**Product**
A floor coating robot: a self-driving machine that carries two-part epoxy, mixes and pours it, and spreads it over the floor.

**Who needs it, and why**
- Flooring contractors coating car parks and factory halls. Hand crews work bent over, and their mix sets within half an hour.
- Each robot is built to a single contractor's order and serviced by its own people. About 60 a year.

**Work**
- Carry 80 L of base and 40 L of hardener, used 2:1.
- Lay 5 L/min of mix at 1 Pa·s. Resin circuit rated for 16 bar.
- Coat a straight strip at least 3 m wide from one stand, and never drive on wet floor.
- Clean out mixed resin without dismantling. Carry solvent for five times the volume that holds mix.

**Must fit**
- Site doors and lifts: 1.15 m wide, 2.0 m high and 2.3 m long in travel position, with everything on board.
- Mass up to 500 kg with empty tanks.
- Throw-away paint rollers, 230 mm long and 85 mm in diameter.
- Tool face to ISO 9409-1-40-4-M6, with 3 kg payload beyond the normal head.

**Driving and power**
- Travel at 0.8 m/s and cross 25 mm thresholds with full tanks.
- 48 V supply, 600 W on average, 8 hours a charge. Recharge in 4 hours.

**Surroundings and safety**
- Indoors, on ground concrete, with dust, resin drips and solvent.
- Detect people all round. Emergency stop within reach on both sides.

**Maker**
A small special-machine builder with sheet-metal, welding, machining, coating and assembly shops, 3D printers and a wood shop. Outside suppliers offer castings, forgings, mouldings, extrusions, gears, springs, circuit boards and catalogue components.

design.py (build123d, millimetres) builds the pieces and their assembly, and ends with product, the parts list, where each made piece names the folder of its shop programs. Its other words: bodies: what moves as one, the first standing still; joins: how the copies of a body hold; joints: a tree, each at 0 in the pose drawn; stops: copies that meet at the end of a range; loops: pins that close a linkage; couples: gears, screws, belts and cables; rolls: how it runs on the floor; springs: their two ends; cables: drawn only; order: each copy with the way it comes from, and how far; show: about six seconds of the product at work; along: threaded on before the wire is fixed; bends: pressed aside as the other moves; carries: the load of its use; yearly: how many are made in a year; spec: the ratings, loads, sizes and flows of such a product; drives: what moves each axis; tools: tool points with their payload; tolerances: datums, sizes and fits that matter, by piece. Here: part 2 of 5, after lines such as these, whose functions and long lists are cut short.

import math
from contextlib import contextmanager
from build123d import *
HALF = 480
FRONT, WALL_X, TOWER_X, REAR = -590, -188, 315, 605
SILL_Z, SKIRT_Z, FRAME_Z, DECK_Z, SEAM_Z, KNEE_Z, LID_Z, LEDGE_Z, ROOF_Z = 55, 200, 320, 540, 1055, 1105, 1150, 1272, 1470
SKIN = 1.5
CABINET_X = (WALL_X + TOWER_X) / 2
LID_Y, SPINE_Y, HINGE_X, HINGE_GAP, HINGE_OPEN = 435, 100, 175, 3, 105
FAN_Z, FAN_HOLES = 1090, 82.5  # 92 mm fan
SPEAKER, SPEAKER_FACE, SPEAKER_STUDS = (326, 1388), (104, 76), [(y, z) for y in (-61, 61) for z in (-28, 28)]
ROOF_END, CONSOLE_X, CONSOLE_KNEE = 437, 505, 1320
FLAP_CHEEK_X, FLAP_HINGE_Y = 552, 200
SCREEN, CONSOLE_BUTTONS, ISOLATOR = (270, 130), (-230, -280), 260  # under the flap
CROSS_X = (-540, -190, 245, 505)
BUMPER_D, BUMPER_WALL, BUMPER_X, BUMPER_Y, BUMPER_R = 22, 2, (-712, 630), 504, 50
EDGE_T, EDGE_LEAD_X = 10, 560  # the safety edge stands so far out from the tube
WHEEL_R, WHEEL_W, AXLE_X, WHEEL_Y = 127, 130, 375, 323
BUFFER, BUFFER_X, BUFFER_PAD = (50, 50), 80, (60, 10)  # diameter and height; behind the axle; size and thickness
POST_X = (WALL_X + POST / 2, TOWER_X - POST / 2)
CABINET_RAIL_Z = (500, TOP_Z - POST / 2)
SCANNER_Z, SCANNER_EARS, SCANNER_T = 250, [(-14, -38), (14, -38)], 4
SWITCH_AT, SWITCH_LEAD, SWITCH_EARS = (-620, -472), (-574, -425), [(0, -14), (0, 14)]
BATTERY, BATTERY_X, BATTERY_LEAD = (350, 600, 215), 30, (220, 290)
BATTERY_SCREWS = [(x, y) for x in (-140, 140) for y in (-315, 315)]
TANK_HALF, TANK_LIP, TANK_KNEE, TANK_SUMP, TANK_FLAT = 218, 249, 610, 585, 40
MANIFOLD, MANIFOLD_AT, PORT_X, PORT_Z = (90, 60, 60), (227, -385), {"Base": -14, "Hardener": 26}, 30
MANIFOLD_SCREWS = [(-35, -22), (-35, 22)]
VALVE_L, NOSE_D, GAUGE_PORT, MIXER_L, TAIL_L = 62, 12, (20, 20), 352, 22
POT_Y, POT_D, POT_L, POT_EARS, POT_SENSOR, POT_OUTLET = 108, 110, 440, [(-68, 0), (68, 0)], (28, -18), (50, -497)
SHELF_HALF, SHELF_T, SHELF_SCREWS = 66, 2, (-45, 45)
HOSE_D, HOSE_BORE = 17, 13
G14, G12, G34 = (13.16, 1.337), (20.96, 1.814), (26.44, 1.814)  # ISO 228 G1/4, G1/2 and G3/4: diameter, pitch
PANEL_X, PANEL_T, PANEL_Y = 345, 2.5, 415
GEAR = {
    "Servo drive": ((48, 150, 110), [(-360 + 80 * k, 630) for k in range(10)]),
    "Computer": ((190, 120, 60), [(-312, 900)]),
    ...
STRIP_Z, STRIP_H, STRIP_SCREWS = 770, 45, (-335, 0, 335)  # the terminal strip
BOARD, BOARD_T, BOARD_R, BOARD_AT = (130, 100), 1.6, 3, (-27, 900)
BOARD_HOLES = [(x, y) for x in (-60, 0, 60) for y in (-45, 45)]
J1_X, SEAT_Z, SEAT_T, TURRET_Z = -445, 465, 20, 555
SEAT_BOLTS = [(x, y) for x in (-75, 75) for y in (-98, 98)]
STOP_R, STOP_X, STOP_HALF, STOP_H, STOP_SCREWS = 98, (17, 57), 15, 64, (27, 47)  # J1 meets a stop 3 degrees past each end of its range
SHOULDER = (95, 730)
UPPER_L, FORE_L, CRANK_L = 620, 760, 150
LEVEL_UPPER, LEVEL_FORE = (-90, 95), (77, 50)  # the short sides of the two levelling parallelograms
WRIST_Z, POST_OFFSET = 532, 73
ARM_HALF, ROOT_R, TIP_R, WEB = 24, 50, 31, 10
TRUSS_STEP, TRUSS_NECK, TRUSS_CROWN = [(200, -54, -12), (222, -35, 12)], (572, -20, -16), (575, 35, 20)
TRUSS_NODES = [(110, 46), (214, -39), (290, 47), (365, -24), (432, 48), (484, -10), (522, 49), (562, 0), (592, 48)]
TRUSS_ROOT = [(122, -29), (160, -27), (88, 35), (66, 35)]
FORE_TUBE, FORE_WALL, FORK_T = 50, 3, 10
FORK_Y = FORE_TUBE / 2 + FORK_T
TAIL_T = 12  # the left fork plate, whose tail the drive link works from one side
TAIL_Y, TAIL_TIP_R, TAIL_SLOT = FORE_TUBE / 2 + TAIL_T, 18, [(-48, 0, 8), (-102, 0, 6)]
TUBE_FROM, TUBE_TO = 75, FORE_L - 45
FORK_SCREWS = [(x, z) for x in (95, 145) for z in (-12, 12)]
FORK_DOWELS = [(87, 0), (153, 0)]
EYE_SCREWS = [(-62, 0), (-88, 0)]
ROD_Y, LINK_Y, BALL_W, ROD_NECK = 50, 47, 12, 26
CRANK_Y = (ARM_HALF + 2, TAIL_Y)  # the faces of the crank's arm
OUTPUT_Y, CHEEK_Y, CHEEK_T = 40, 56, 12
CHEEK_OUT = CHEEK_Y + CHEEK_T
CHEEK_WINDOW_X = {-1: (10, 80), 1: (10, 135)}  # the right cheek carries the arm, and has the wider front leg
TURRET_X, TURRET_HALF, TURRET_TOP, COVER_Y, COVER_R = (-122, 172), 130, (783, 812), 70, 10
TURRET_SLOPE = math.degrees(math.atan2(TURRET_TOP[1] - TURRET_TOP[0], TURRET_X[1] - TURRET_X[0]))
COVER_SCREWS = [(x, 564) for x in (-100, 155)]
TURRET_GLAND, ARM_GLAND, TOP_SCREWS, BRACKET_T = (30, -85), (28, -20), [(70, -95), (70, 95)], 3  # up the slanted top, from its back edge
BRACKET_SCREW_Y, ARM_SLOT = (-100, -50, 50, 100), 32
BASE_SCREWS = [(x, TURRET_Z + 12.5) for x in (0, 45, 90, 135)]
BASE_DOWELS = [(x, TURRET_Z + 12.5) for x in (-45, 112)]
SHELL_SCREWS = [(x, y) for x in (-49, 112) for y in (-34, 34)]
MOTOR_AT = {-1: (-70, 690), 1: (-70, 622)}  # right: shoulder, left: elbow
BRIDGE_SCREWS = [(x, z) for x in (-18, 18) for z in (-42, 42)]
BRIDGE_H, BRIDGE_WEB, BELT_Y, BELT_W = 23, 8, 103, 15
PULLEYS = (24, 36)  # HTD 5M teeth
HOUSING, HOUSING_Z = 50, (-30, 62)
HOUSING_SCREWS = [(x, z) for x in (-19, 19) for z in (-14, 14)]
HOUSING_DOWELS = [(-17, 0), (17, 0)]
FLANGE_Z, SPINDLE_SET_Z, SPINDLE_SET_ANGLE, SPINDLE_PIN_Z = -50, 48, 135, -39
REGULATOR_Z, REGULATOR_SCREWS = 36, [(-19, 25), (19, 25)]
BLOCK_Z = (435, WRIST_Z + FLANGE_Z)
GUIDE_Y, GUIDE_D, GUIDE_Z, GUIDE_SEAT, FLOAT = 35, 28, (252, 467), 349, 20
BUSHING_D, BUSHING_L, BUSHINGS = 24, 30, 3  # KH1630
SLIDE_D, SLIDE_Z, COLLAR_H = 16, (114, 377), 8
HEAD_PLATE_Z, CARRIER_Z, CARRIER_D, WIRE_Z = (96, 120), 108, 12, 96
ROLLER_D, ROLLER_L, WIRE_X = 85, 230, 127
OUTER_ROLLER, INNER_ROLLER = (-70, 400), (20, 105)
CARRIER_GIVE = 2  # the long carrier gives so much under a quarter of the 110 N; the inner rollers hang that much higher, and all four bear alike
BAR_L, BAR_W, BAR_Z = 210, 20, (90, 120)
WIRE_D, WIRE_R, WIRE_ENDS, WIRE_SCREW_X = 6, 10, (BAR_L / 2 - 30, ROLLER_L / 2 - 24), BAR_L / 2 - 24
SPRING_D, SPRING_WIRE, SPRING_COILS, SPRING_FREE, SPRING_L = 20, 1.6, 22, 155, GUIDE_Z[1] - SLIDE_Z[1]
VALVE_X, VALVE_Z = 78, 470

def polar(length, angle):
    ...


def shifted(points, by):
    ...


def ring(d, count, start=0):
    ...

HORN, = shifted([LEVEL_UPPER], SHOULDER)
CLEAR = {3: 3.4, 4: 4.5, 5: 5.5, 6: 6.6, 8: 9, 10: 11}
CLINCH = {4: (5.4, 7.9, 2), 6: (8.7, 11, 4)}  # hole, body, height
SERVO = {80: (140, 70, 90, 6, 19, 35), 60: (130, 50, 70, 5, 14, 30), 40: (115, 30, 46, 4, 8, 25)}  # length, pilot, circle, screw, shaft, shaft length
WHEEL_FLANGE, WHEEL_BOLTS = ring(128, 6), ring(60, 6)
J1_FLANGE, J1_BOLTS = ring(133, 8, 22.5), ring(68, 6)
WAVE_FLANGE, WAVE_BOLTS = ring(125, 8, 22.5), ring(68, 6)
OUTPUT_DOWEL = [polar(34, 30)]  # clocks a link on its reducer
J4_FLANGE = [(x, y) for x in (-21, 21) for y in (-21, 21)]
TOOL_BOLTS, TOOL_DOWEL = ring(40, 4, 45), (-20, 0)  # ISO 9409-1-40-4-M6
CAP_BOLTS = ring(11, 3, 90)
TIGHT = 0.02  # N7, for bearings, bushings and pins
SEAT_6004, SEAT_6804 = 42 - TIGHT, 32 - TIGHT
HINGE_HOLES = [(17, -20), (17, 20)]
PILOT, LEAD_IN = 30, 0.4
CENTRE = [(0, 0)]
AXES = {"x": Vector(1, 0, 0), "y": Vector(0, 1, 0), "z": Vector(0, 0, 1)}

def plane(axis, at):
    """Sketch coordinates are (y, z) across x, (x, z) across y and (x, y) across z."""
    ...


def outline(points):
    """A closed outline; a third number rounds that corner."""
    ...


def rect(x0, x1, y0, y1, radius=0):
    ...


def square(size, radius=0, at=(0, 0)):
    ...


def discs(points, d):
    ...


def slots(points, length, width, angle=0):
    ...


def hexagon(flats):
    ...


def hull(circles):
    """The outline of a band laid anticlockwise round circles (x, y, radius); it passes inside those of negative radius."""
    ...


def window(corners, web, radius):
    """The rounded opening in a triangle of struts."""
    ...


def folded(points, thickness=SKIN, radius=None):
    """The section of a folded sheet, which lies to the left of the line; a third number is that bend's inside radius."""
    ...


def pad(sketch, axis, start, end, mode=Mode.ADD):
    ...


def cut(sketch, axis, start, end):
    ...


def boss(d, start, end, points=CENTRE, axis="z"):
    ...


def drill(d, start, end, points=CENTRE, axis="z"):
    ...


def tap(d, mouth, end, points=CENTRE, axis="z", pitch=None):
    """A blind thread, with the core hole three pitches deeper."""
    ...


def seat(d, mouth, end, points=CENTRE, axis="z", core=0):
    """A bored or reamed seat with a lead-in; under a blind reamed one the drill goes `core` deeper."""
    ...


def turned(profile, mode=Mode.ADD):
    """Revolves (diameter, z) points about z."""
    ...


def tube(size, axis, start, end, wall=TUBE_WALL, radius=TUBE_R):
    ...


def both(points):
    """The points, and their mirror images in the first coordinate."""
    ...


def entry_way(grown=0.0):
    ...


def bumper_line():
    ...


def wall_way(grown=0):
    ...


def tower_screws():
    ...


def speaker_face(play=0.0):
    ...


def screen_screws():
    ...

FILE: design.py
def make_manifold():
    """One straight bore without a pocket: solvent comes in at its blind end, and washes the noses of both injection valves on its way to the mixer. Ports: ISO 228 G1/2."""
    (long, wide, high), (d, pitch) = MANIFOLD, G12
    ports, last = [(x, PORT_Z) for x in PORT_X.values()], max(PORT_X.values())
    with BuildPart() as part:
        pad(rect(-long / 2, long / 2, -wide / 2, wide / 2, 3), "z", 0, high)
        tap(d, -long / 2, 13 - long / 2, [(0, PORT_Z)], "x", pitch)
        tap(d, wide / 2, wide / 2 - 13, ports, "y", pitch)
        tap(d, high, high - 13, [(last, 0)], pitch=pitch)
        drill(HOSE_BORE, -long / 2, last + NOSE_D / 2 + 1, [(0, PORT_Z)], "x")
        drill(NOSE_D, wide / 2, 0, ports, "y")
        drill(NOSE_D, high, PORT_Z, [(last, 0)])
        drill(CLEAR[6], 0, high, MANIFOLD_SCREWS)
    return part.part


def shelf_screws():
    return [(x - CABINET_X, y) for x in POST_X for y in SHELF_SCREWS]


def make_pot_shelf():
    """Lies on the cabinet rails between the tanks; the flush pot hangs in it, with its filler under the right lid."""
    with BuildPart() as part:
        pad(folded([(SHELF_HALF, -25), (SHELF_HALF, SHELF_T), (-SHELF_HALF, SHELF_T), (-SHELF_HALF, -25)], SHELF_T), "x", -TANK_HALF, TANK_HALF)
        pad(rect(-TANK_LIP, TANK_LIP, 8 - SHELF_HALF, SHELF_HALF - 8, 6), "z", 0, SHELF_T)
        drill(POT_D + 2, 0, SHELF_T)
        drill(CLINCH[6][0], 0, SHELF_T, POT_EARS)
        drill(CLEAR[5], 0, SHELF_T, shelf_screws())
    return part.part


def gear_screws(name):
    (_, high, _), places = GEAR[name]
    return [(y, z + s * (high / 2 + 7)) for y, z in places for s in (-1, 1)]


def panel_nuts():
    return [p for name in GEAR for p in gear_screws(name)] + [(y, STRIP_Z) for y in STRIP_SCREWS]


def make_control_panel():
    foot, (low, high) = TOWER_X + SKIN, CABINET_RAIL_Z
    back = PANEL_X - PANEL_T
    with BuildPart() as part:
        pad(folded([(foot, high + 14), (foot, high - 24), (back, high - 24), (back, low + 24), (foot, low + 24), (foot, low - 14)], PANEL_T), "y", -PANEL_Y, PANEL_Y)
        drill(CLEAR[5], foot, foot + PANEL_T, tower_screws(), "x")
        drill(CLINCH[4][0], back, PANEL_X, panel_nuts(), "x")
        drill(4.2, back, PANEL_X, shifted(BOARD_HOLES, BOARD_AT), "x")
    return part.part


def make_io_board():
    with BuildPart() as part:
        with BuildSketch():
            RectangleRounded(*BOARD, BOARD_R)
        extrude(amount=BOARD_T)
        drill(3.2, 0, BOARD_T, BOARD_HOLES)
    return part.part


# ======================================================================== turret


def make_turret_seat():
    """Reducer on top, motor underneath."""
    _, pilot, circle, screw, _, _ = SERVO[80]
    with BuildPart() as part:
        pad(rect(-95, 95, -116, 116, 12), "z", 0, SEAT_T)
        seat(110.04, SEAT_T, SEAT_T - 5)
        seat(pilot + 0.04, 0, SEAT_T)
        drill(6, 0, SEAT_T, J1_FLANGE)
        drill(screw, 0, SEAT_T, ring(circle, 4, 45))
        drill(CLEAR[10], 0, SEAT_T, SEAT_BOLTS)
        drill(8, 0, SEAT_T, [(x, s * STOP_R) for x in STOP_SCREWS for s in (-1, 1)])
    return part.part


def make_turret_stop():
    """Stands on the seat, in the way of the ring under the turret."""
    screws = [(x, 0) for x in STOP_SCREWS]
    with BuildPart() as part:
        pad(rect(*STOP_X, -STOP_HALF, STOP_HALF), "z", 0, STOP_H)
        drill(CLEAR[8], 0, STOP_H, screws)
        drill(14, STOP_H, STOP_H - 9, screws)
    return part.part


def make_turret_base():
    top = TURRET_Z + 25
    with BuildPart() as part:
        pad(rect(-60, 150, -CHEEK_Y, CHEEK_Y, 3), "z", TURRET_Z, top)
        seat(PILOT + 0.03, TURRET_Z, top)
        drill(CLEAR[10], TURRET_Z, top, J1_BOLTS)
        drill(18, top, top - 11, J1_BOLTS)
        drill(5, TURRET_Z, top, SHELL_SCREWS)
        drill(6 - TIGHT, TURRET_Z, top, OUTPUT_DOWEL)
        drill(10, TURRET_Z, top, [(STOP_R, 0)])
        cut(rect(52, 84, -30, 30, 9), "z", TURRET_Z, top)
        for side in (-1, 1):
            tap(8, side * CHEEK_Y, side * (CHEEK_Y - 15), BASE_SCREWS, "y")
            seat(6 - TIGHT, side * CHEEK_Y, side * (CHEEK_Y - 12), BASE_DOWELS, "y", core=0.6)
    return part.part


def cheek(side):
    """Carries a reducer and its motor. The right one has the horn for the levelling rod."""
    x, z = MOTOR_AT[side]
    back, low, crown = x - 36, TURRET_Z + 1, 72
    horn = [(30, 790, -8), (*HORN, 15), (-30, 753, -12)] if side < 0 else [(5, 741, -15)]
    top = 745 if side < 0 else 726
    shape = [(back + 6, low + 6, 6), (SHOULDER[0] + crown - 12, low + 6, 6), (*SHOULDER, crown), *horn, (back + 6, top - 6, 6)]
    with BuildPart() as part:
        pad(hull(shape), "y", 0, CHEEK_T)
        cut(rect(back - 10, x + 46, z - 33, z + 33, 4), "y", 0, CHEEK_T)
        cut(rect(*CHEEK_WINDOW_X[side], 595, 640, 15), "y", 0, CHEEK_T)
        seat(113.04, *(CHEEK_T, 0)[::side], [SHOULDER], "y")
        drill(6, 0, CHEEK_T, shifted(WAVE_FLANGE, SHOULDER), "y")
        drill(5, 0, CHEEK_T, shifted(BRIDGE_SCREWS, (x, z)), "y")
        drill(CLEAR[8], 0, CHEEK_T, BASE_SCREWS, "y")
        drill(6.02, 0, CHEEK_T, BASE_DOWELS, "y")
        if side < 0:
            drill(8.1, 0, CHEEK_T, [HORN], "y")
    return part.part


def make_right_cheek():
    return cheek(-1)


def make_left_cheek():
    return cheek(1)


def make_motor_bridge():
    """Slides on its slots to tension the belt."""
    _, pilot, circle, screw, _, _ = SERVO[60]
    with BuildPart() as part:
        pad(rect(-33, 33, -50, 50, 4), "z", 0, BRIDGE_H)
        cut(rect(-33, 33, -32, 32), "z", 0, BRIDGE_H - BRIDGE_WEB)
        seat(pilot + 0.04, BRIDGE_H - BRIDGE_WEB, BRIDGE_H)
        drill(screw, 0, BRIDGE_H, ring(circle, 4, 45))
        cut(slots(BRIDGE_SCREWS, 12, 6), "z", 0, BRIDGE_H)
        cut(slots(BRIDGE_SCREWS, 16, 10), "z", BRIDGE_H - 8, BRIDGE_H)
    return part.part


def make_shoulder_hub():
    """Between the shoulder reducer and the upper arm, with a pilot at each side."""
    high = OUTPUT_Y - ARM_HALF
    with BuildPart() as part:
        turned([(20, 5), (PILOT + 0.03, 5), (PILOT + 0.03, 0.5), (PILOT + 1, 0), (87, 0), (88, 0.5), (88, high - 0.5), (87, high), (PILOT - 0.02, high), (PILOT - 0.02, high + 3.5), (PILOT - 1, high + 4), (20, high + 4)])
        drill(CLEAR[8], 0, high, WAVE_BOLTS)
        drill(6 - TIGHT, 0, high, OUTPUT_DOWEL)
    return part.part


def make_crank():
    """Works the forearm through the drive link, which passes over its thinner arm."""
    inside, face = CRANK_Y
    with BuildPart() as part:
        pad(hull([(0, 0, 46), (CRANK_L, 0, 15)]), "y", inside, face)
        boss(88, face, OUTPUT_Y, axis="y")
        seat(PILOT + 0.03, OUTPUT_Y, inside, axis="y")
        drill(CLEAR[8], inside, OUTPUT_Y, WAVE_BOLTS, "y")
        drill(14, inside, inside + 8, WAVE_BOLTS, "y")
        drill(6 - TIGHT, inside, OUTPUT_Y, OUTPUT_DOWEL, "y")
        drill(8.1, inside, face, [(CRANK_L, 0)], "y")
    return part.part


def make_turret_shell():
    """Front, floor and back of the turret box."""
    (back, front), (low, high) = TURRET_X, (top - SKIN - 0.6 for top in TURRET_TOP)
    floor, half = TURRET_Z - 2, TURRET_HALF - SKIN
    with BuildPart() as part:
        pad(folded([(back, floor + 20), (back, floor), (front, floor), (front, floor + 20)], 2), "y", 4 - half, half - 4)
        for x, top in ((back, low), (front - 2, high)):
            pad(outline(both([(half - 0.3, floor + 4), (half - 0.3, top, COVER_R)])), "x", x, x + 2)
        for x, z in COVER_SCREWS:
            pad(folded([(-half, z + 7), (-half, floor), (half, floor), (half, z + 7)], 2), "x", x - 10, x + 10)
        cut(outline(both([(ARM_SLOT, 688, 3), (ARM_SLOT, high)])), "x", front - 2, front)
        drill(CLEAR[4], back, back + 2, bracket_screws(), "x")
        drill(104, floor, TURRET_Z)
        drill(CLEAR[5], floor, TURRET_Z, SHELL_SCREWS)
        drill(CLEAR[10], floor, TURRET_Z, [(STOP_R, 0)])
        drill(CLINCH[4][0], -half, half, COVER_SCREWS, "y")
    return part.part


def cover_top():
    """The slanted top of the turret covers."""
    run, rise = polar(1, TURRET_SLOPE)
    return Plane((TURRET_X[0], 0, TURRET_TOP[0]), (run, 0, rise), (-rise, 0, run))


def bracket_screws():
    return [(y, TURRET_TOP[0] - 24) for y in BRACKET_SCREW_Y]


def make_gland_bracket():
    """Screwed to the shell's back, under the covers' tops. It takes the pull of both conduits and the covers' upper screws, and leaves the crank room."""
    top, back, reach, half = cover_top().offset(-SKIN), TURRET_X[0] + 2, TOP_SCREWS[0][0] + 12, TURRET_HALF - COVER_R - 4
    tip = top.from_local_coords((reach, 0))
    corner = tip.Z - (tip.X - back) * math.tan(math.radians(TURRET_SLOPE))
    with BuildPart() as part:
        pad(folded([(tip.X, tip.Z), (back, corner), (back, corner - 32)], BRACKET_T), "y", -half, half)
        extrude(top * rect(53, 2 * reach, -62, 62, 8), -BRACKET_T, mode=Mode.SUBTRACT)
        for d, points in ((28.5, [TURRET_GLAND]), (22.5, [ARM_GLAND]), (CLINCH[4][0], TOP_SCREWS)):
            extrude(top * discs(points, d), -BRACKET_T, mode=Mode.SUBTRACT)
        drill(CLINCH[4][0], back, back + BRACKET_T, bracket_screws(), "x")
    return part.part


def turret_cover(side):
    top = cover_top()
    section = [(COVER_Y, 0), (TURRET_HALF, 0), (TURRET_HALF, -300)]
    across = Plane(top.origin - top.x_dir * 40, AXES["y"], top.x_dir)
    with BuildPart() as part:
        extrude(across * folded([(side * y, z) for y, z in section[::-side]], radius=COVER_R), 380, dir=top.x_dir)
        pad(rect(*TURRET_X, TURRET_Z - 2, LID_Z), "y", -HALF, HALF, Mode.INTERSECT)
        drill(CLEAR[4], -HALF, HALF, COVER_SCREWS, "y")
        extrude(top * discs(TOP_SCREWS, CLEAR[5]), -SKIN, mode=Mode.SUBTRACT)
        if side < 0:  # it comes off past the gland
            extrude(top * rect(-20, TURRET_GLAND[0] + 22, TURRET_GLAND[1] - 22, 0, 8), -SKIN, mode=Mode.SUBTRACT)
    return part.part


def make_right_turret_cover():
    return turret_cover(-1)


def make_left_turret_cover():
    return turret_cover(1)


# ======================================================================== arm


def bearing_seats(at):
    """Two bearings of 20 x 42, one from each side."""
    drill(37, -ARM_HALF, ARM_HALF, [at], "y")
    for side in (-1, 1):
        seat(SEAT_6004, side * ARM_HALF, side * (ARM_HALF - 15), [at], "y")


def make_upper_arm():
    """A tapering truss, with a straight back and a step in its lower chord."""
    nodes, dowel = TRUSS_NODES, [(x, -z) for x, z in OUTPUT_DOWEL]
    with BuildPart() as part:
        pad(hull([(0, 0, ROOT_R), *TRUSS_STEP, TRUSS_NECK, (UPPER_L, 0, TIP_R), TRUSS_CROWN]), "y", -ARM_HALF, ARM_HALF)
        cut(hull([(*corner, 6) for corner in TRUSS_ROOT]), "y", -ARM_HALF, ARM_HALF)
        for corners in zip(nodes, nodes[1:], nodes[2:]):
            cut(window(corners, WEB, 5.5), "y", -ARM_HALF, ARM_HALF)
        bearing_seats((UPPER_L, 0))
        seat(PILOT + 0.03, -ARM_HALF, 5 - ARM_HALF, axis="y")
        drill(22, -ARM_HALF, ARM_HALF, axis="y")
        drill(CLEAR[8], -ARM_HALF, ARM_HALF, WAVE_BOLTS, "y")
        drill(14, ARM_HALF, -3, WAVE_BOLTS, "y")
        seat(6.02, -ARM_HALF, 8 - ARM_HALF, dowel, "y", core=0.6)
    return part.part


def make_forearm():
    with BuildPart() as part:
        tube(FORE_TUBE, "x", TUBE_FROM, TUBE_TO, FORE_WALL, 3)
        drill(CLEAR[6], -FORE_TUBE, FORE_TUBE, FORK_SCREWS + shifted(EYE_SCREWS, (FORE_L, 0)), "y")
        drill(8.02, -FORE_TUBE, FORE_TUBE, FORK_DOWELS, "y")
    return part.part


def make_forearm_plug():
    """Fills the tube where the fork plates are screwed on. Two dowels through plates, tube and plug carry the elbow's torque."""
    half = FORE_TUBE / 2 - FORE_WALL - 0.1
    with BuildPart() as part:
        pad(rect(TUBE_FROM, TUBE_FROM + 90, -half, half, 2), "y", -half, half)
        for side in (-1, 1):
            tap(6, side * half, side * (half - 15), FORK_SCREWS, "y")
        drill(8 - TIGHT, -half, half, FORK_DOWELS, "y")
        drill(25, -half, half, [(TUBE_FROM + 45, 0)], "y")
    return part.part


def fork_plate(tail):
    end, half, thick = TUBE_FROM + 85, FORE_TUBE / 2 - 5, TAIL_T if tail else FORK_T
    with BuildPart() as part:
        pad(hull([(end, -half, 5), (end, half, 5), (0, 0, 28), *([(-CRANK_L, 0, TAIL_TIP_R), (0, 0, 28)] if tail else [])]), "y", 0, thick)
        seat(20, thick, 0, axis="y")
        drill(CLEAR[6], 0, thick, FORK_SCREWS, "y")
        drill(8.02, 0, thick, FORK_DOWELS, "y")
        if tail:
            drill(8.1, 0, thick, [(-CRANK_L, 0)], "y")
            cut(hull(TAIL_SLOT), "y", 0, thick)
    return part.part


def make_fork_plate():
    return fork_plate(False)


def make_tail_plate():
    return fork_plate(True)


def make_elbow_triangle():
    """Joins the two levelling rods; it runs on a 6804 bearing."""
    corners = [(0, 0), LEVEL_FORE, LEVEL_UPPER]
    with BuildPart() as part:
        with BuildSketch(plane("y", 0)):
            Circle(24)
            with Locations(*corners[1:]):
                Circle(14)
            for a, b in zip(corners, corners[1:] + corners[:1]):
                SlotCenterPoint(((a[0] + b[0]) / 2, (a[1] + b[1]) / 2), b, 14)
        extrude(amount=CHEEK_T)
        drill(28, 0, -CHEEK_T, axis="y")
        seat(SEAT_6804, 0, -9, axis="y")
        drill(8.1, 0, -CHEEK_T, corners[1:], "y")
    return part.part


def pivot_pin(length):
    """0.4 shorter than the stack that its caps clamp."""
    with BuildPart() as part:
        turned([(0, 0.2), (19, 0.2), (19.98, 0.7), (19.98, length - 0.7), (19, length - 0.2), (0, length - 0.2)])
        tap(4, 0.2, 9.2, CAP_BOLTS)
        tap(4, length - 0.2, length - 9.2, CAP_BOLTS)
    return part.part


def make_elbow_pin():
    return pivot_pin(TAIL_Y + CHEEK_OUT + 1)


def make_wrist_pin():
    return pivot_pin(2 * FORK_Y)


def make_pivot_cap():
    with BuildPart() as part:
        turned([(0, 0), (43, 0), (44, 0.5), (44, 3.5), (41, 5), (0, 5)])
        drill(CLEAR[4], 0, 5, CAP_BOLTS)
    return part.part


def spacer(outside, bore, length):
    with BuildPart() as part:
        turned([(bore, 0), (outside - 0.6, 0), (outside, 0.3), (outside, length - 0.3), (outside - 0.6, length), (bore, length)])
    return part.part


def make_bearing_spacer():
    return spacer(23.5, 20.2, 4)


def make_bearing_sleeve():
    """Its collar keeps it in line with the bearings until the pin is in; at the elbow its length sets their play."""
    length = 2 * (ARM_HALF - 15)
    with BuildPart() as part:
        turned([(20.2, 0), (22.9, 0), (23.5, 0.3), (23.5, 5), (36, 5), (36.6, 5.3), (36.6, length - 5.3), (36, length - 5), (23.5, length - 5), (23.5, length - 0.3), (22.9, length), (20.2, length)])
    return part.part


def make_spindle_sleeve():
    return spacer(23.5, 20.2, 27 - HOUSING_Z[0] - 7)


def make_triangle_sleeve():
    return spacer(23.5, 20.2, CHEEK_Y + 2 - FORK_Y)


def make_rod_spacer():
    return spacer(14, 8.2, ROD_Y - BALL_W / 2 - FORK_Y)


def make_link_spacer():
    """Spreads the load of the ball's narrow face, at each end of the drive link."""
    return spacer(16, 8.2, LINK_Y - BALL_W / 2 - TAIL_Y)


def link_rod(d, centres):
    with BuildPart() as part:
        boss(d, ROD_NECK, centres - ROD_NECK, axis="x")
        tap(8, ROD_NECK, ROD_NECK + 22, axis="x")
        tap(8, centres - ROD_NECK, centres - ROD_NECK - 22, axis="x")
    return part.part


def make_drive_link():
    """Steel: it buckles at 10 kN, and J3's peak torque pushes it with 5.4 kN at most."""
    return link_rod(14, UPPER_L)


def make_upper_rod():
    return link_rod(22, UPPER_L)


def make_fore_rod():
    return link_rod(22, FORE_L)


def make_wrist_eye():
    """Plugs the forearm's end, about the wrist pivot."""
    neck, half, plug = TUBE_TO - FORE_L, FORE_TUBE / 2, FORE_TUBE / 2 - FORE_WALL - 0.1
    with BuildPart() as part:
        pad(hull([(neck, half, 0), (neck, -half, 0), (0, 0, 27)]), "y", -ARM_HALF, ARM_HALF)
        pad(outline([(neck, -plug), (neck, plug), (neck - 58, plug, 3), (neck - 58, -plug, 3)]), "y", -plug, plug)
        for side in (-1, 1):
            drill(12, -ARM_HALF, ARM_HALF, [(neck - 4.3, side * (plug + 3.5))], "y")  # corner relief
            tap(6, side * plug, side * (plug - 15), EYE_SCREWS, "y")
        bearing_seats((0, 0))
    return part.part


def wrist_plate(horn):
    end, half = POST_OFFSET + HOUSING / 2 - 4, 21
    top = [(end, 30, 4), (*LEVEL_FORE, 15), (40, 37, -12)] if horn else [(end, half, 4)]
    with BuildPart() as part:
        pad(hull([(0, 0, 25), (end, -half, 4), *top]), "y", 0, FORK_T)
        seat(20, FORK_T, 0, axis="y")
        drill(CLEAR[5], 0, FORK_T, shifted(HOUSING_SCREWS, (POST_OFFSET, 0)), "y")
        drill(6.02, 0, FORK_T, shifted(HOUSING_DOWELS, (POST_OFFSET, 0)), "y")
        if horn:
            drill(8, 0, FORK_T, [LEVEL_FORE], "y")
    return part.part


def make_right_wrist_plate():
    return wrist_plate(True)


def make_left_wrist_plate():
    return wrist_plate(False)


def make_wrist_housing():
    """Holds the head spindle in two 6804 bearings, and the gearbox on top."""
    low, high = HOUSING_Z
    with BuildPart() as part:
        pad(square(HOUSING, 2), "z", low, high)
        drill(28, low, high)
        seat(SEAT_6804, low, low + 7)
        seat(35.03, high, high - 4)
        seat(SEAT_6804, high - 4, 27)
        tap(4, high, high - 10, J4_FLANGE)
        for side in (-1, 1):
            tap(5, side * HOUSING / 2, side * (HOUSING / 2 - 11.5), HOUSING_SCREWS, "y")
            seat(6 - TIGHT, side * HOUSING / 2, side * (HOUSING / 2 - 12), HOUSING_DOWELS, "y", core=0.6)
        tap(4, HOUSING / 2, HOUSING / 2 - 12, REGULATOR_SCREWS, "x")
        drill(11, 0, HOUSING, [(0, SPINDLE_SET_Z)], "x")  # key hole for the set screw
    return part.part


def make_spindle():
    with BuildPart() as part:
        turned([(0, -46), (19, -46), (19.98, -45.5), (19.98, 34), (23.5, 34), (23.5, 36), (27, 36), (27, 57.5), (26, 58), (13, 58), (12.02, 57.5), (12.02, 35), (0, 35)])
        with Locations(Rot(0, 0, SPINDLE_SET_ANGLE) * Pos(7, 0, SPINDLE_SET_Z) * Rot(0, 90, 0)):
            Cylinder(3, 14, mode=Mode.SUBTRACT)
        drill(5, -10, 10, [(0, SPINDLE_PIN_Z)], "y")
    return part.part


def make_tool_flange():
    """ISO 9409-1-40-4-M6."""
    low = HOUSING_Z[0]
    with BuildPart() as part:
        turned([(20, FLANGE_Z + 4), (25.02, FLANGE_Z + 4), (25.02, FLANGE_Z + 0.5), (26, FLANGE_Z), (51, FLANGE_Z), (52, FLANGE_Z + 0.5), (52, low - 2.5), (51, low - 2), (23.5, low - 2), (23.5, low), (20, low)])
        drill(6, FLANGE_Z, low, TOOL_BOLTS)
        drill(6.02, FLANGE_Z, low, [TOOL_DOWEL])
        drill(5, -26, 26, [(0, SPINDLE_PIN_Z)], "y")
    return part.part


# ======================================================================== head

GUIDES = [(0, -GUIDE_Y), (0, GUIDE_Y)]
VALVE_SCREWS = [(-5, VALVE_Z), (5, VALVE_Z)]


def make_head_block():
    low, high = BLOCK_Z
    end = GUIDE_Y + GUIDE_D / 2 + 8
    with BuildPart() as part:
        pad(rect(-26, 26, -end, end, 12), "z", low, high)
        boss(24.98, high, high + 3)
        seat(GUIDE_D + 0.03, low, GUIDE_Z[1], GUIDES)
        drill(10 - TIGHT, GUIDE_Z[1], GUIDE_Z[1] + 10, GUIDES)  # blind, so that a knock cannot drive the stop pins out
        drill(9.8, GUIDE_Z[1], GUIDE_Z[1] + 10.6, GUIDES)
        drill(CLEAR[6], low, high, TOOL_BOLTS)
        drill(11, low, high - 28, TOOL_BOLTS)
        seat(6 - TIGHT, high, high - 10, [TOOL_DOWEL], core=0.6)
        for side in (-1, 1):
            drill(6, side * end, side * GUIDE_Y, [(0, low + 16)], "y")
        tap(4, 26, 16, VALVE_SCREWS, "x")
    return part.part


def make_valve_arm():
    with BuildPart() as part:
        pad(rect(-14, 14, VALVE_Z - 11, VALVE_Z + 11, 3), "x", 26, VALVE_X - 20)
        drill(CLEAR[4], 26, VALVE_X, VALVE_SCREWS, "x")
    return part.part


def make_guide_tube():
    """The ball bushings lie under its shoulder, and the slide's collar and spring above."""
    low, high = GUIDE_Z
    bore, land = BUSHING_D - TIGHT, low + BUSHINGS * BUSHING_L
    with BuildPart() as part:
        turned([(bore + 1, low), (GUIDE_D - 1, low), (GUIDE_D, low + 0.5), (GUIDE_D, high - 0.5), (GUIDE_D - 1, high), (22, high), (22, GUIDE_SEAT),
                (SLIDE_D + 1, GUIDE_SEAT), (SLIDE_D + 1, land + 1), (BUSHING_D - 0.5, land + 1), (BUSHING_D - 0.5, land), (bore, land), (bore, low + 0.5)])
    return part.part


def make_slide_collar():
    """The spring's seat and the slide's stop."""
    with BuildPart() as part:
        turned([(CLEAR[5], 0), (20.9, 0), (21.5, 0.3), (21.5, COLLAR_H - 0.3), (20.9, COLLAR_H), (9, COLLAR_H), (9, COLLAR_H - 5.2), (CLEAR[5], COLLAR_H - 5.2)])
    return part.part


def make_float_spring():
    with BuildPart() as part:
        boss(SPRING_D, 0, SPRING_L)
        drill(SPRING_D - 2 * SPRING_WIRE, 0, SPRING_L)
    return part.part


CARRIERS = [(OUTER_ROLLER[0], CARRIER_Z), (INNER_ROLLER[0], CARRIER_Z + CARRIER_GIVE)]
CARRIER_SCREW_Y = (-15, 15)
CARRIER_SCREWS = [(x, y) for x, _ in CARRIERS for y in CARRIER_SCREW_Y]


def make_head_plate():
    low, high = HEAD_PLATE_Z
    with BuildPart() as part:
        pad(rect(OUTER_ROLLER[0] - 13, INNER_ROLLER[0] + 13, -50, 50, 8), "z", low, high)
        cut(rect(OUTER_ROLLER[0] + 13, -16, -38, 38, 9), "z", low, high)
        drill(SLIDE_D + 0.5, high, SLIDE_Z[0], GUIDES)  # the rods find their places before they are tightened
        drill(CLEAR[8], low, high, GUIDES)
        drill(14, low, low + 9, GUIDES)
        drill(CARRIER_D + 0.1, -50, 50, CARRIERS, "y")
        drill(CLEAR[5], high, CARRIER_Z, CARRIER_SCREWS)
    return part.part


def carrier(bar_y, beyond):
    """Its threads lie in one plane, so that the screws set the roller bars level."""
    with BuildPart() as part:
        boss(CARRIER_D, -bar_y - beyond, bar_y + beyond, axis="y")
        drill(5, -CARRIER_D, CARRIER_D, [(0, y) for y in (-bar_y, *CARRIER_SCREW_Y, bar_y)])
    return part.part


def make_long_carrier():
    return carrier(OUTER_ROLLER[1], 40)


def make_short_carrier():
    return carrier(INNER_ROLLER[1], 25)


def make_roller_bar():
    low, high = BAR_Z
    end = BAR_L / 2
    with BuildPart() as part:
        pad(rect(-end, end, low, high, 3), "y", -BAR_W / 2, BAR_W / 2)
        drill(CARRIER_D + 0.1, -BAR_W, BAR_W, [(0, CARRIER_Z)], "y")
        drill(CARRIER_D + 1, -BAR_W, BAR_W, [(OUTER_ROLLER[0] - INNER_ROLLER[0], CARRIER_Z - CARRIER_GIVE)], "y")
        drill(CLEAR[5], high, CARRIER_Z)
        for side in (-1, 1):
            drill(6.1, side * end, side * (end - 32), [(0, WIRE_Z)], "x")
        drill(CLEAR[3], 0, BAR_W, both([(WIRE_SCREW_X, WIRE_Z)]), "y")
    return part.part


def make_roller_wire():
    """One end goes into the bar, where a thumb screw draws it tight and upright; the other is the roller's stub axle."""
    with BuildPart() as part:
        with BuildLine(Plane.XZ) as path:
            FilletPolyline((WIRE_ENDS[0], WIRE_Z), (WIRE_X, WIRE_Z), (WIRE_X, ROLLER_D / 2), (WIRE_ENDS[1], ROLLER_D / 2), radius=WIRE_R)
        with BuildSketch(plane("x", WIRE_ENDS[0])):
            with Locations((0, WIRE_Z)):
                Circle(WIRE_D / 2)
        sweep(path=path.wire())
        drill(3, -WIRE_D, WIRE_D, [(WIRE_SCREW_X, WIRE_Z)], "y")
    return part.part


# ======================================================================== bought parts, to their catalogue sizes

CAP_HEAD = {3: (5.5, 2.5), 4: (7, 3), 5: (8.5, 4), 6: (10, 5), 8: (13, 6), 10: (16, 8)}  # head, key
BUTTON_HEAD = {3: (5.7, 1.65, 2), 4: (7.6, 2.2, 2.5), 5: (9.5, 2.75, 3), 6: (10.5, 3.3, 4)}  # head, height, key
NUT = {4: (7, 5), 8: (13, 9.2), 10: (16, 11.4)}  # flats, height with the insert


def cap_screw(d, length):
    head, key = CAP_HEAD[d]
    with BuildPart() as part:
        turned([(0, -length), (d, -length), (d, 0), (head, 0), (head, d), (0, d)])
        cut(hexagon(key), "z", 0.45 * d, d)
    return part.part


def button_screw(d, length):
    head, high, key = BUTTON_HEAD[d]
    with BuildPart() as part:
        turned([(0, -length), (d, -length), (d, 0), (head, 0), (head, 0.2 * high), (0.45 * head, high), (0, high)])
        cut(hexagon(key), "z", 0.4 * high, high)
    return part.part


def set_screw(d, length):
    with BuildPart() as part:
        boss(d, -length, 0)
        cut(hexagon(d / 2), "z", -0.4 * d, 0)
    return part.part


def nut(d, flats, high):
    with BuildPart() as part:
        pad(hexagon(flats), "z", 0, high)
        drill(d, 0, high)
    return part.part


def clinch_nut(d):
    hole, body, high = CLINCH[d]
    with BuildPart() as part:
        turned([(d, -0.9), (hole, -0.9), (hole, 0), (body, 0), (body, high), (d, high)])
    return part.part


def sleeve(outside, bore, length):
    with BuildPart() as part:
        boss(outside, 0, length)
        if bore:
            drill(bore, 0, length)
    return part.part


def make_shoulder_screw():
    with BuildPart() as part:
        turned([(0, -12), (5, -12), (5, -6), (6, -6), (6, 0), (10, 0), (10, 4.5), (0, 4.5)])
        cut(hexagon(3), "z", 2, 4.5)
    return part.part


def make_thumb_screw():
    """DIN 653, M3 x 12."""
    with BuildPart() as part:
        turned([(0, -12), (3, -12), (3, 0), (11.4, 0), (12, 0.3), (12, 2.2), (11.4, 2.5), (0, 2.5)])
    return part.part


def make_axle_buffer():
    """Hangs from z = 0 by its stud, and is drawn as high as it is when free."""
    d, high = BUFFER
    with BuildPart() as part:
        turned([(0, -high), (d, -high, 3), (d, 0), (10, 0), (10, 28), (0, 28)])
    return part.part


def make_safety_edge():
    """A hollow rubber strip with its contacts, stuck round the outside of one bumper tube; drawn solid."""
    line, radius = bumper_line(), BUMPER_D / 2
    with BuildPart() as part:
        with BuildSketch(Plane.XZ):
            with Locations((BUMPER_X[0] - EDGE_T, 0)):
                Circle(radius - 1)
            add(rect(BUMPER_X[0] - EDGE_T, BUMPER_X[0], 1 - radius, radius - 1))
            with Locations((BUMPER_X[0], 0)):
                Circle(radius, mode=Mode.SUBTRACT)
        sweep(path=line)
    return part.part


def make_taper_cone():
    """The cone and rollers of a 32004, with the sealing ring that is clamped to it."""
    with BuildPart() as part:
        turned([(20, 0), (31.6, 0), (37.6, 12.1), (41.6, 12.1), (41.6, 14), (38, 16), (20, 16)])
    return part.part


def make_taper_cup():
    with BuildPart() as part:
        turned([(32, 0), (42, 0), (42, 12), (38, 12)])
    return part.part


def make_axle_bush():
    with BuildPart() as part:
        turned([(20.08, -12), (24, -12), (24, 0), (30, 0), (30, 2.5), (20.08, 2.5)])
    return part.part


def make_slide_rod():
    low, high = SLIDE_Z[0], SLIDE_Z[1] - COLLAR_H
    with BuildPart() as part:
        turned([(0, low), (SLIDE_D - 1, low), (SLIDE_D, low + 0.5), (SLIDE_D, high - 0.5), (SLIDE_D - 1, high), (0, high)])
        tap(8, low, low + 19)
        tap(5, high, high - 12)
    return part.part


def make_rod_end():
    """ISO 12240-4, M8; its shank points along x."""
    with BuildPart() as part:
        boss(24, -4.5, 4.5, axis="y")
        boss(8, 10, 42, axis="x")
        Sphere(8.05, mode=Mode.SUBTRACT)
    return part.part


def make_rod_end_ball():
    with BuildPart() as part:
        Sphere(8)
        pad(square(20), "y", -BALL_W / 2, BALL_W / 2, Mode.INTERSECT)
        drill(8.02, -BALL_W, BALL_W, axis="y")
    return part.part


def cornered(size, bevel):
    a, b = size / 2, size / 2 - bevel
    return outline(both([(b, -a), (a, -b), (a, b), (b, a)]))


def servo(size):
    """The flange is at z = 0 and the shaft points to +z; brake and encoder are at the far end."""
    length, pilot, circle, screw, shaft, _ = SERVO[size]
    with BuildPart() as part:
        pad(cornered(size, size / 13), "z", -8, 0)
        pad(cornered(size, size / 3.2), "z", -length, -8)
        boss(pilot, 0, 2.5)
        drill(CLEAR[screw], -8, 0, ring(circle, 4, 45))
        drill(shaft + 0.1, -length + 30, 2.5)
        drill(size * 0.56 + 1, -0.5 * length - 0.5, -13.5)
        if size == 80:
            boss(16, -length - 14, -length, both([(16, 0)]))
        else:
            boss(size / 4, size / 4, size / 2 + 10, [(0, 14 - length), (0, 48 - length)], "x")
    return part.part


def keyed(shaft, start, end, play=0.0, mode=Mode.ADD):
    """DIN 6885 key, on the +y side."""
    key = {19: 6, 14: 5, 8: 3}[shaft]
    pad(rect(-key / 2 - play, key / 2 + play, 0, shaft / 2 + 0.4 * key + 4 * play), "z", start, end, mode)


def servo_rotor(size):
    length, _, _, _, shaft, reach = SERVO[size]
    with BuildPart() as part:
        boss(shaft, -length + 30.2, reach)
        boss(size * 0.56, -0.5 * length, -14)
        keyed(shaft, 8, reach - 2)
    return part.part


def shaft_seat(shaft, start, end):
    drill(shaft + 0.02, start, end)
    keyed(shaft, start, end, 0.02, Mode.SUBTRACT)


def input_hub(size, outside, end):
    _, _, _, _, shaft, reach = SERVO[size]
    with BuildPart() as part:
        boss(outside, 6, end)
        boss(outside + 6, end - 4, end)  # its bearing
        shaft_seat(shaft, 6, reach + 1)
    return part.part


def output_flange(d, start, end, bolts, screw, depth, dowels=()):
    with BuildPart() as part:
        boss(d, start, end)
        turned([(0, end), (PILOT, end), (PILOT, end + 3.5), (PILOT - 1, end + 4), (0, end + 4)])
        drill(screw, end - depth, end, bolts)
        if dowels:
            drill(6.02, end - 10, end, dowels)
    return part.part


WHEEL_GEAR = (89, 99, 118)  # from the motor's face: back and front of the flange, output face


def make_wheel_gearbox():
    back, front, face = WHEEL_GEAR
    with BuildPart() as part:
        pad(cornered(80, 6), "z", 0, 25)
        turned([(0, 25), (100, 25), (100, 75), (110, 76), (110, back), (145, back), (145, front), (110, front), (110, face - 6), (0, face - 6)])
        drill(70.04, 0, 4)
        drill(36, 0, 80)
        drill(41.4, 75.6, 80)
        drill(80.2, 80, face)
        drill(6, 0, 14, ring(SERVO[80][2], 4, 45))
        drill(CLEAR[6], back, front, WHEEL_FLANGE)
    return part.part


def make_j1_reducer():
    with BuildPart() as part:
        turned([(36, SEAT_T - 4), (110, SEAT_T - 4), (110, SEAT_T), (145, SEAT_T), (145, 40), (122, 40), (122, 72), (100.2, 72), (100.2, 50.2), (41.4, 50.2), (41.4, 45.8), (36, 45.8)])
        drill(CLEAR[6], SEAT_T, 40, J1_FLANGE)
    return part.part


def make_wave_reducer():
    """z = 0 is the face that bears on the cheek; the output is toward +z."""
    with BuildPart() as part:
        turned([(14.1, -23), (100, -23), (100, -12), (138, -12), (138, 0), (113, 0), (113, 26), (84.2, 26), (84.2, 4.8), (81, 4.8), (81, -10.2), (14.1, -10.2)])
        drill(CLEAR[6], -12, 0, WAVE_FLANGE)
    return part.part

def make_wave_generator():
    with BuildPart() as part:
        turned([(0, -45), (14, -45), (14, -10), (80, -10), (80, 4.6), (0, 4.6)])
        keyed(14, -43, -25)
    return part.part


J4_GEAR = 78


def make_j4_gearbox():
    with BuildPart() as part:
        pad(cornered(40, 3.5), "z", 0, 20)
        boss(42, 20, J4_GEAR - 8)
        pad(square(HOUSING, 3), "z", J4_GEAR - 8, J4_GEAR)
        boss(35, J4_GEAR, J4_GEAR + 3)
        drill(30.04, 0, 4)
        drill(17, 0, 50)
        drill(22.9, 45.6, 50)
        drill(30.2, 50, 72.2)
        drill(12.1, 0, J4_GEAR + 3)
        drill(4, 0, 10, ring(SERVO[40][2], 4, 45))
        drill(CLEAR[4], J4_GEAR - 8, J4_GEAR, J4_FLANGE)
    return part.part


def make_j4_output():
    with BuildPart() as part:
        turned([(0, 50.2), (30, 50.2), (30, 72), (12, 72), (12, J4_GEAR + 25), (0, J4_GEAR + 25)])
        cut(rect(4.5, 7, -7, 7), "z", J4_GEAR + 6, J4_GEAR + 25)
    return part.part


def pulley_d(teeth):
    return teeth * 5 / math.pi - 1.14


def pulley(teeth):
    """HTD 5M, about the middle of the belt."""
    half, d = BELT_W / 2 + 1, pulley_d(teeth)
    with BuildPart() as part:
        boss(d, -half, half)
        drill(3.2, -half, half, ring(d - 1.2, teeth, 180 / teeth))
        for side in (-1, 1):
            boss(d + 6, side * half, side * (half + 1.5))
        shaft_seat(14, -half - 2, half + 2)
        drill(5, 0, d, axis="x")
    return part.part


def belt(side):
    small, large = (pulley_d(teeth) / 2 for teeth in PULLEYS)
    with BuildPart() as part:
        pad(hull([(*MOTOR_AT[side], small + 1.8), (*SHOULDER, large + 1.8)]), "y", -BELT_W / 2, BELT_W / 2)
        cut(hull([(*MOTOR_AT[side], small), (*SHOULDER, large)]), "y", -BELT_W, BELT_W)
    return part.part


MECANUM = (8, 102, 63)  # rollers, the radius they stand on, half their length


def mecanum_rollers(hand):
    count, radius, _ = MECANUM
    return [Rot(0, 0, 360 * k / count) * Pos(radius, 0, WHEEL_W / 2) * Rot(-45 * hand, 0, 0) for k in range(count)]


def mecanum_hub(hand):
    """Its inner face is at z = 0, and the screws are reached through the open middle."""
    with BuildPart() as part:
        turned([(PILOT + 0.05, 0), (238, 0), (238, 7), (120, 7), (120, WHEEL_W - 7), (238, WHEEL_W - 7), (238, WHEEL_W - 2), (232, WHEEL_W), (76, WHEEL_W), (76, 14), (PILOT + 0.05, 14)])
        with Locations(*mecanum_rollers(hand)):
            Cylinder(5, 2 * MECANUM[2] + 42)
        drill(CLEAR[6], 0, 14, WHEEL_BOLTS)
        boss(7, WHEEL_W, WHEEL_W + 1, ring(102, 12))
        turned([(76, WHEEL_W), (86, WHEEL_W), (84, WHEEL_W + 1), (76, WHEEL_W + 1)])  # the rim of the hub tube
    return part.part


def make_mecanum_roller():
    _, radius, half = MECANUM
    with BuildPart() as part:
        with BuildSketch(Plane.XZ):
            with BuildLine():
                Polyline((15, half), (5.05, half), (5.05, -half), (15, -half))
                ThreePointArc((15, -half), (WHEEL_R - radius, 0), (15, half))
            make_face()
        revolve(axis=Axis.Z)
    return part.part


def make_battery():
    long, wide, high = BATTERY
    with BuildPart() as part:
        pad(rect(-long / 2, long / 2, -wide / 2, wide / 2, 8), "z", 0, high)
        pad(rect(-long / 2, long / 2, -wide / 2 - 28, wide / 2 + 28, 5), "z", 0, 3)
        drill(CLEAR[6], 0, 3, BATTERY_SCREWS)
        pad(rect(60, 130, BATTERY_LEAD[0] - 27, BATTERY_LEAD[0] + 27, 3), "z", high, high + 26)  # plug
        for side in (-1, 1):
            pad(rect(-70, 70, 140, 158, 6), "y", side * wide / 2, side * (wide / 2 + 32))  # handle
        cut(rect(-56, 56, -wide / 2 - 22, -wide / 2), "z", 130, 170)
        cut(rect(-56, 56, wide / 2, wide / 2 + 22), "z", 130, 170)
    return part.part


def make_scanner():
    """Hangs from z = 0."""
    with BuildPart() as part:
        pad(rect(-25, 25, -45, 25, 8), "z", -4, 0)
        pad(square(50, 8), "z", -52, -4)
        turned([(0, -52), (50, -52), (42, -88), (62, -90), (62, -96), (0, -96)])
        drill(CLEAR[4], -4, 0, SCANNER_EARS)
    return part.part


def make_depth_camera():
    """Hangs under the front rail, and looks through the skirt."""
    with BuildPart() as part:
        pad(rect(-48, 48, -42, 0, 4), "x", FRONT + 3 - CROSS_X[0], -14)
        pad(rect(-14, 12, -30, 30), "z", -4, 0)
        drill(16, FRONT + 3 - CROSS_X[0], FRONT + 5 - CROSS_X[0], [(y, -21) for y in (-30, 0, 30)], "x")
        drill(CLEAR[4], -4, 0, [(0, -20), (0, 20)])
    return part.part


def make_bumper_switch():
    """Hangs from z = 0, with a spring rod and a feeler."""
    with BuildPart() as part:
        pad(rect(-9, 9, -20, 20, 3), "z", -4, 0)
        pad(square(17, 3), "z", -30, -4)
        boss(5, -90, -30)
        with Locations(Pos(-6, 0, -100) * Rot(0, 50, 0)):
            Cylinder(9, 56)
        drill(CLEAR[4], -4, 0, SWITCH_EARS)
    return part.part


def make_hinge_leaf():
    """The pin lies along y, 6 above the sheet; this leaf is on the -x side."""
    with BuildPart() as part:
        pad(rect(-26, -HINGE_GAP / 2, -30, 30, 1), "z", 0, 6)
        drill(12.6, -10.2, 10.2, [(0, 6)], "y")
        for side in (-1, 1):
            boss(11.8, side * 10.2, side * 30, [(0, 6)], "y")
        boss(5, -11, 11, [(0, 6)], "y")
        drill(4, 0, 5.5, [(-out, along) for out, along in HINGE_HOLES])
    return part.part


def make_hinge_flap():
    """Its heel meets the other leaf when it stands open."""
    with BuildPart() as part:
        pad(rect(HINGE_GAP / 2, 26, -30, 30, 1), "z", 0, 6)
        for side in (-1, 1):
            drill(12.6, side * 10, side * 30, [(0, 6)], "y")
        boss(11.8, -10, 10, [(0, 6)], "y")
        pad(outline(shifted([(0, 0), (11, 0), polar(10, 180 - HINGE_OPEN)], (0, 6))), "y", -10, 10)
        drill(5.02, -11, 11, [(0, 6)], "y")
        drill(4, 0, 5.5, HINGE_HOLES)
    return part.part


def make_latch():
    with BuildPart() as part:
        pad(rect(-16, 16, -47, 47, 9), "z", 0, 3)
        boss(22, -9, 0)
        drill(12.1, -9, 3)
    return part.part


def make_latch_handle():
    with BuildPart() as part:
        pad(rect(-8, 8, -38, 30, 5), "z", 3.1, 9)
        boss(12, 9, 10, [(0, -28)])  # lock cylinder
        boss(12, -9.1, 3.1)
        pad(square(8), "z", -12, -9.1)
        drill(5, -12, -2)
    return part.part


def stemmed(profile, d=22, length=14, bore=0):
    """A round fitting on a threaded stem, which passes the panel at z = 0."""
    with BuildPart() as part:
        turned([(bore, -length), (d, -length), (d, 0), *profile])
    return part.part


def make_stop_button():
    return stemmed([(60, 0), (60, 2), (30, 3), (28, 14), (0, 14)], length=40)


def make_stop_mushroom():
    with BuildPart() as part:
        turned([(0, 14), (22, 14), (22, 22), (40, 23), (40, 33, 7), (0, 36)])
    return part.part


def make_push_button():
    return stemmed([(29, 0), (29, 5), (22, 5), (22, 8), (0, 8)], length=32)


def make_main_switch():
    return stemmed([(44, 0), (44, 4), (30, 6), (26, 17), (0, 17)], length=40)


def make_beacon():
    with BuildPart() as part:
        add(stemmed([(40, 0), (40, 6), (20, 10), (12, 60), (12, 84), (34, 92), (56, 130), (58, 140), (0, 140)]))
        boss(44, -12, 12, [(0, 32)], "y")  # folding joint
    return part.part


def make_beacon_lens():
    with BuildPart() as part:
        turned([(0, 140), (58, 140), (58, 210, 10), (0, 210)])
    return part.part


def make_stub_antenna():
    return stemmed([(18, 0), (18, 12), (12, 14), (15, 30), (15, 54, 4), (0, 54)], 12, 10)


def make_whip_antenna():
    with BuildPart() as part:
        turned([(0, 0), (30, 0), (28, 8), (9, 20), (7, 40), (3, 42), (3, 84), (9, 86), (9, 104), (3, 106), (3, 180), (7, 182), (7, 194), (3, 196), (3, 284), (6, 285), (6, 292), (0, 292)])
    return part.part


def make_lidar():
    with BuildPart() as part:
        turned([(0, 0), (76, 0), (76, 14), (84, 18), (96, 32), (104, 34), (104, 52, 6), (0, 52)])
        drill(4, 0, 9, ring(56, 3))
    return part.part


def make_speaker():
    """Sits behind the sheet, with its grille flush."""
    with BuildPart() as part:
        pad(speaker_face(), "z", -SKIN, 0)
        pad(rect(-68, 68, -42, 42, 6), "z", -SKIN - 4, -SKIN)
        boss(56, -30, -SKIN)
        cut(slots([(0, y) for y in range(-24, 25, 8)], 76, 3), "z", -2, 0)
        boss(6, 0, 1, [(x, y) for x in (-44, 44) for y in (-30, 30)])  # the grille's screws
        drill(CLEAR[4], -SKIN - 4, 0, SPEAKER_STUDS)
    return part.part


def make_touch_screen():
    with BuildPart() as part:
        pad(rect(-SCREEN[0] / 2, SCREEN[0] / 2, -SCREEN[1] / 2, SCREEN[1] / 2, 5), "z", 0, 9)
        pad(rect(20 - SCREEN[0] / 2, SCREEN[0] / 2 - 20, 12 - SCREEN[1] / 2, SCREEN[1] / 2 - 12, 3), "z", -24, 0)
        cut(rect(20 - SCREEN[0] / 2, SCREEN[0] / 2 - 20, 10 - SCREEN[1] / 2, SCREEN[1] / 2 - 10), "z", 8, 9)
        drill(4, 0, 7.5, screen_screws())
    return part.part


def make_flap_catch():
    with BuildPart() as part:
        pad(rect(-20, 20, -14, 14, 2), "z", 0, FLAP_CHEEK_X - CONSOLE_X)
        drill(4, 0, 10, both([(9, 0)]))
    return part.part


def make_work_lamp():
    """Stands upright along y on its bracket, and shines along +z."""
    with BuildPart() as part:
        pad(rect(-12, 12, -24, 24, 3), "z", 0, 18)
        pad(outline([(-55, 18), (55, 18), (80, 34), (80, 54), (-80, 54), (-80, 34)]), "x", -22, 22)
        cut(slots([(0, y) for y in range(-70, 71, 10) if abs(y) > 25], 60, 4), "z", 18, 32)
        boss(22, -18, 18, [(0, 11)], "x")  # tilt screw
        drill(5, 0, 10, [(0, -16), (0, 16)])
    return part.part


def make_lamp_glass():
    with BuildPart() as part:
        pad(rect(-15, 15, -70, 70, 10), "z", 54, 56)
    return part.part


def make_charge_socket():
    return stemmed([(58, 0), (58, 4), (50, 8), (36, 8), (36, 3), (0, 3)], 28, 22)


def make_conduit_gland():
    return stemmed([(40, 0), (40, 8), (38, 10), (38, 26), (30.5, 26), (30.5, 8), (23, 8)], 28, 10, 23)


def make_small_gland():
    return stemmed([(30, 0), (30, 6), (27, 8), (26, 22), (18.5, 22), (18.5, 6), (16, 6)], 22, 10, 16)


def make_hose_gland():
    return stemmed([(33, 0), (33, 6), (30, 8), (29, 22), (HOSE_D, 22)], 25, 10, HOSE_D)


def make_fan():
    with BuildPart() as part:
        pad(square(92, 5), "z", 0, 25)
        drill(87, 0, 25)
        boss(36, 0, 22)
        for angle in (0, 90):
            pad(slots(CENTRE, 91, 4, angle), "z", 0, 3)
        with Locations(*[Rot(0, 0, 360 * k / 7) * Pos(28, 0, 13) * Rot(35, 0, 0) for k in range(7)]):
            Box(26, 22, 1.5)
        drill(CLEAR[4], 0, 25, ring(FAN_HOLES * math.sqrt(2), 4, 45))
    return part.part


def control_gear(name):
    """A case with mounting tabs, and plugs on its face."""
    (wide, high, deep), _ = GEAR[name]
    with BuildPart() as part:
        pad(rect(-wide / 2, wide / 2, -high / 2, high / 2, 2), "z", 0, deep - 10)
        pad(rect(-12, 12, -high / 2 - 13, high / 2 + 13, 3), "z", 0, 2.5)
        for side in (-1, 1):
            pad(rect(6 - wide / 2, wide / 2 - 6, side * high / 8, side * (high / 2 - 4)), "z", deep - 10, deep)
        drill(CLEAR[4], 0, 3, [(0, s * (high / 2 + 7)) for s in (-1, 1)])
    return part.part


def make_terminal_strip():
    """Blocks on a 35 mm rail, IEC 60715."""
    end = PANEL_Y - 10
    with BuildPart() as part:
        pad(outline(both([(17.5, 0), (17.5, 7.5), (26, 7.5), (26, 32), (18, STRIP_H)])), "x", -end, end)
        cut(slots([(x, STRIP_H) for x in range(-396, 397, 12)], 6, 1, 90), "y", -26, 26)
        for y in STRIP_SCREWS:
            cut(rect(y - 7, y + 7, -26, 26), "z", 2.5, STRIP_H)
        drill(CLEAR[4], 0, 3, [(y, 0) for y in STRIP_SCREWS])
    return part.part


def grommet(d, sheet, lead=None):
    """Pushed into a hole at z = 0 until its lip springs out behind the sheet; with a membrane it closes round its lead."""
    back, bore = -sheet - 0.1, d - 3 if lead is None else lead
    with BuildPart() as part:
        turned([(bore, back - 3), (d - 1, back - 3), (d + 1.2, back), (d - 0.1, back), (d - 0.1, 0), (d + 4, 0), (d + 4, 1.5), (bore, 1.5)])
    return part.part


def make_edge_trim():
    with BuildPart() as part:
        pad(wall_way(), "z", -4, 0)
        pad(wall_way(4), "z", 0, 1.5)
        cut(wall_way(-1.5), "z", -4, 1.5)
    return part.part


def entry_plate(name, sheet):
    """Pushed in like a grommet. Its membranes are pierced where a lead passes, and close round it."""
    with BuildPart() as part:
        pad(entry_way(6), "z", 0, 3)
        pad(entry_way(-0.05), "z", -sheet - 0.1, 0)
        pad(entry_way(0.6), "z", -sheet - 2, -sheet - 0.1)
        for at, d in PIERCED[name]:
            drill(d + 0.1, -sheet - 2, 3, [at])
    return part.part
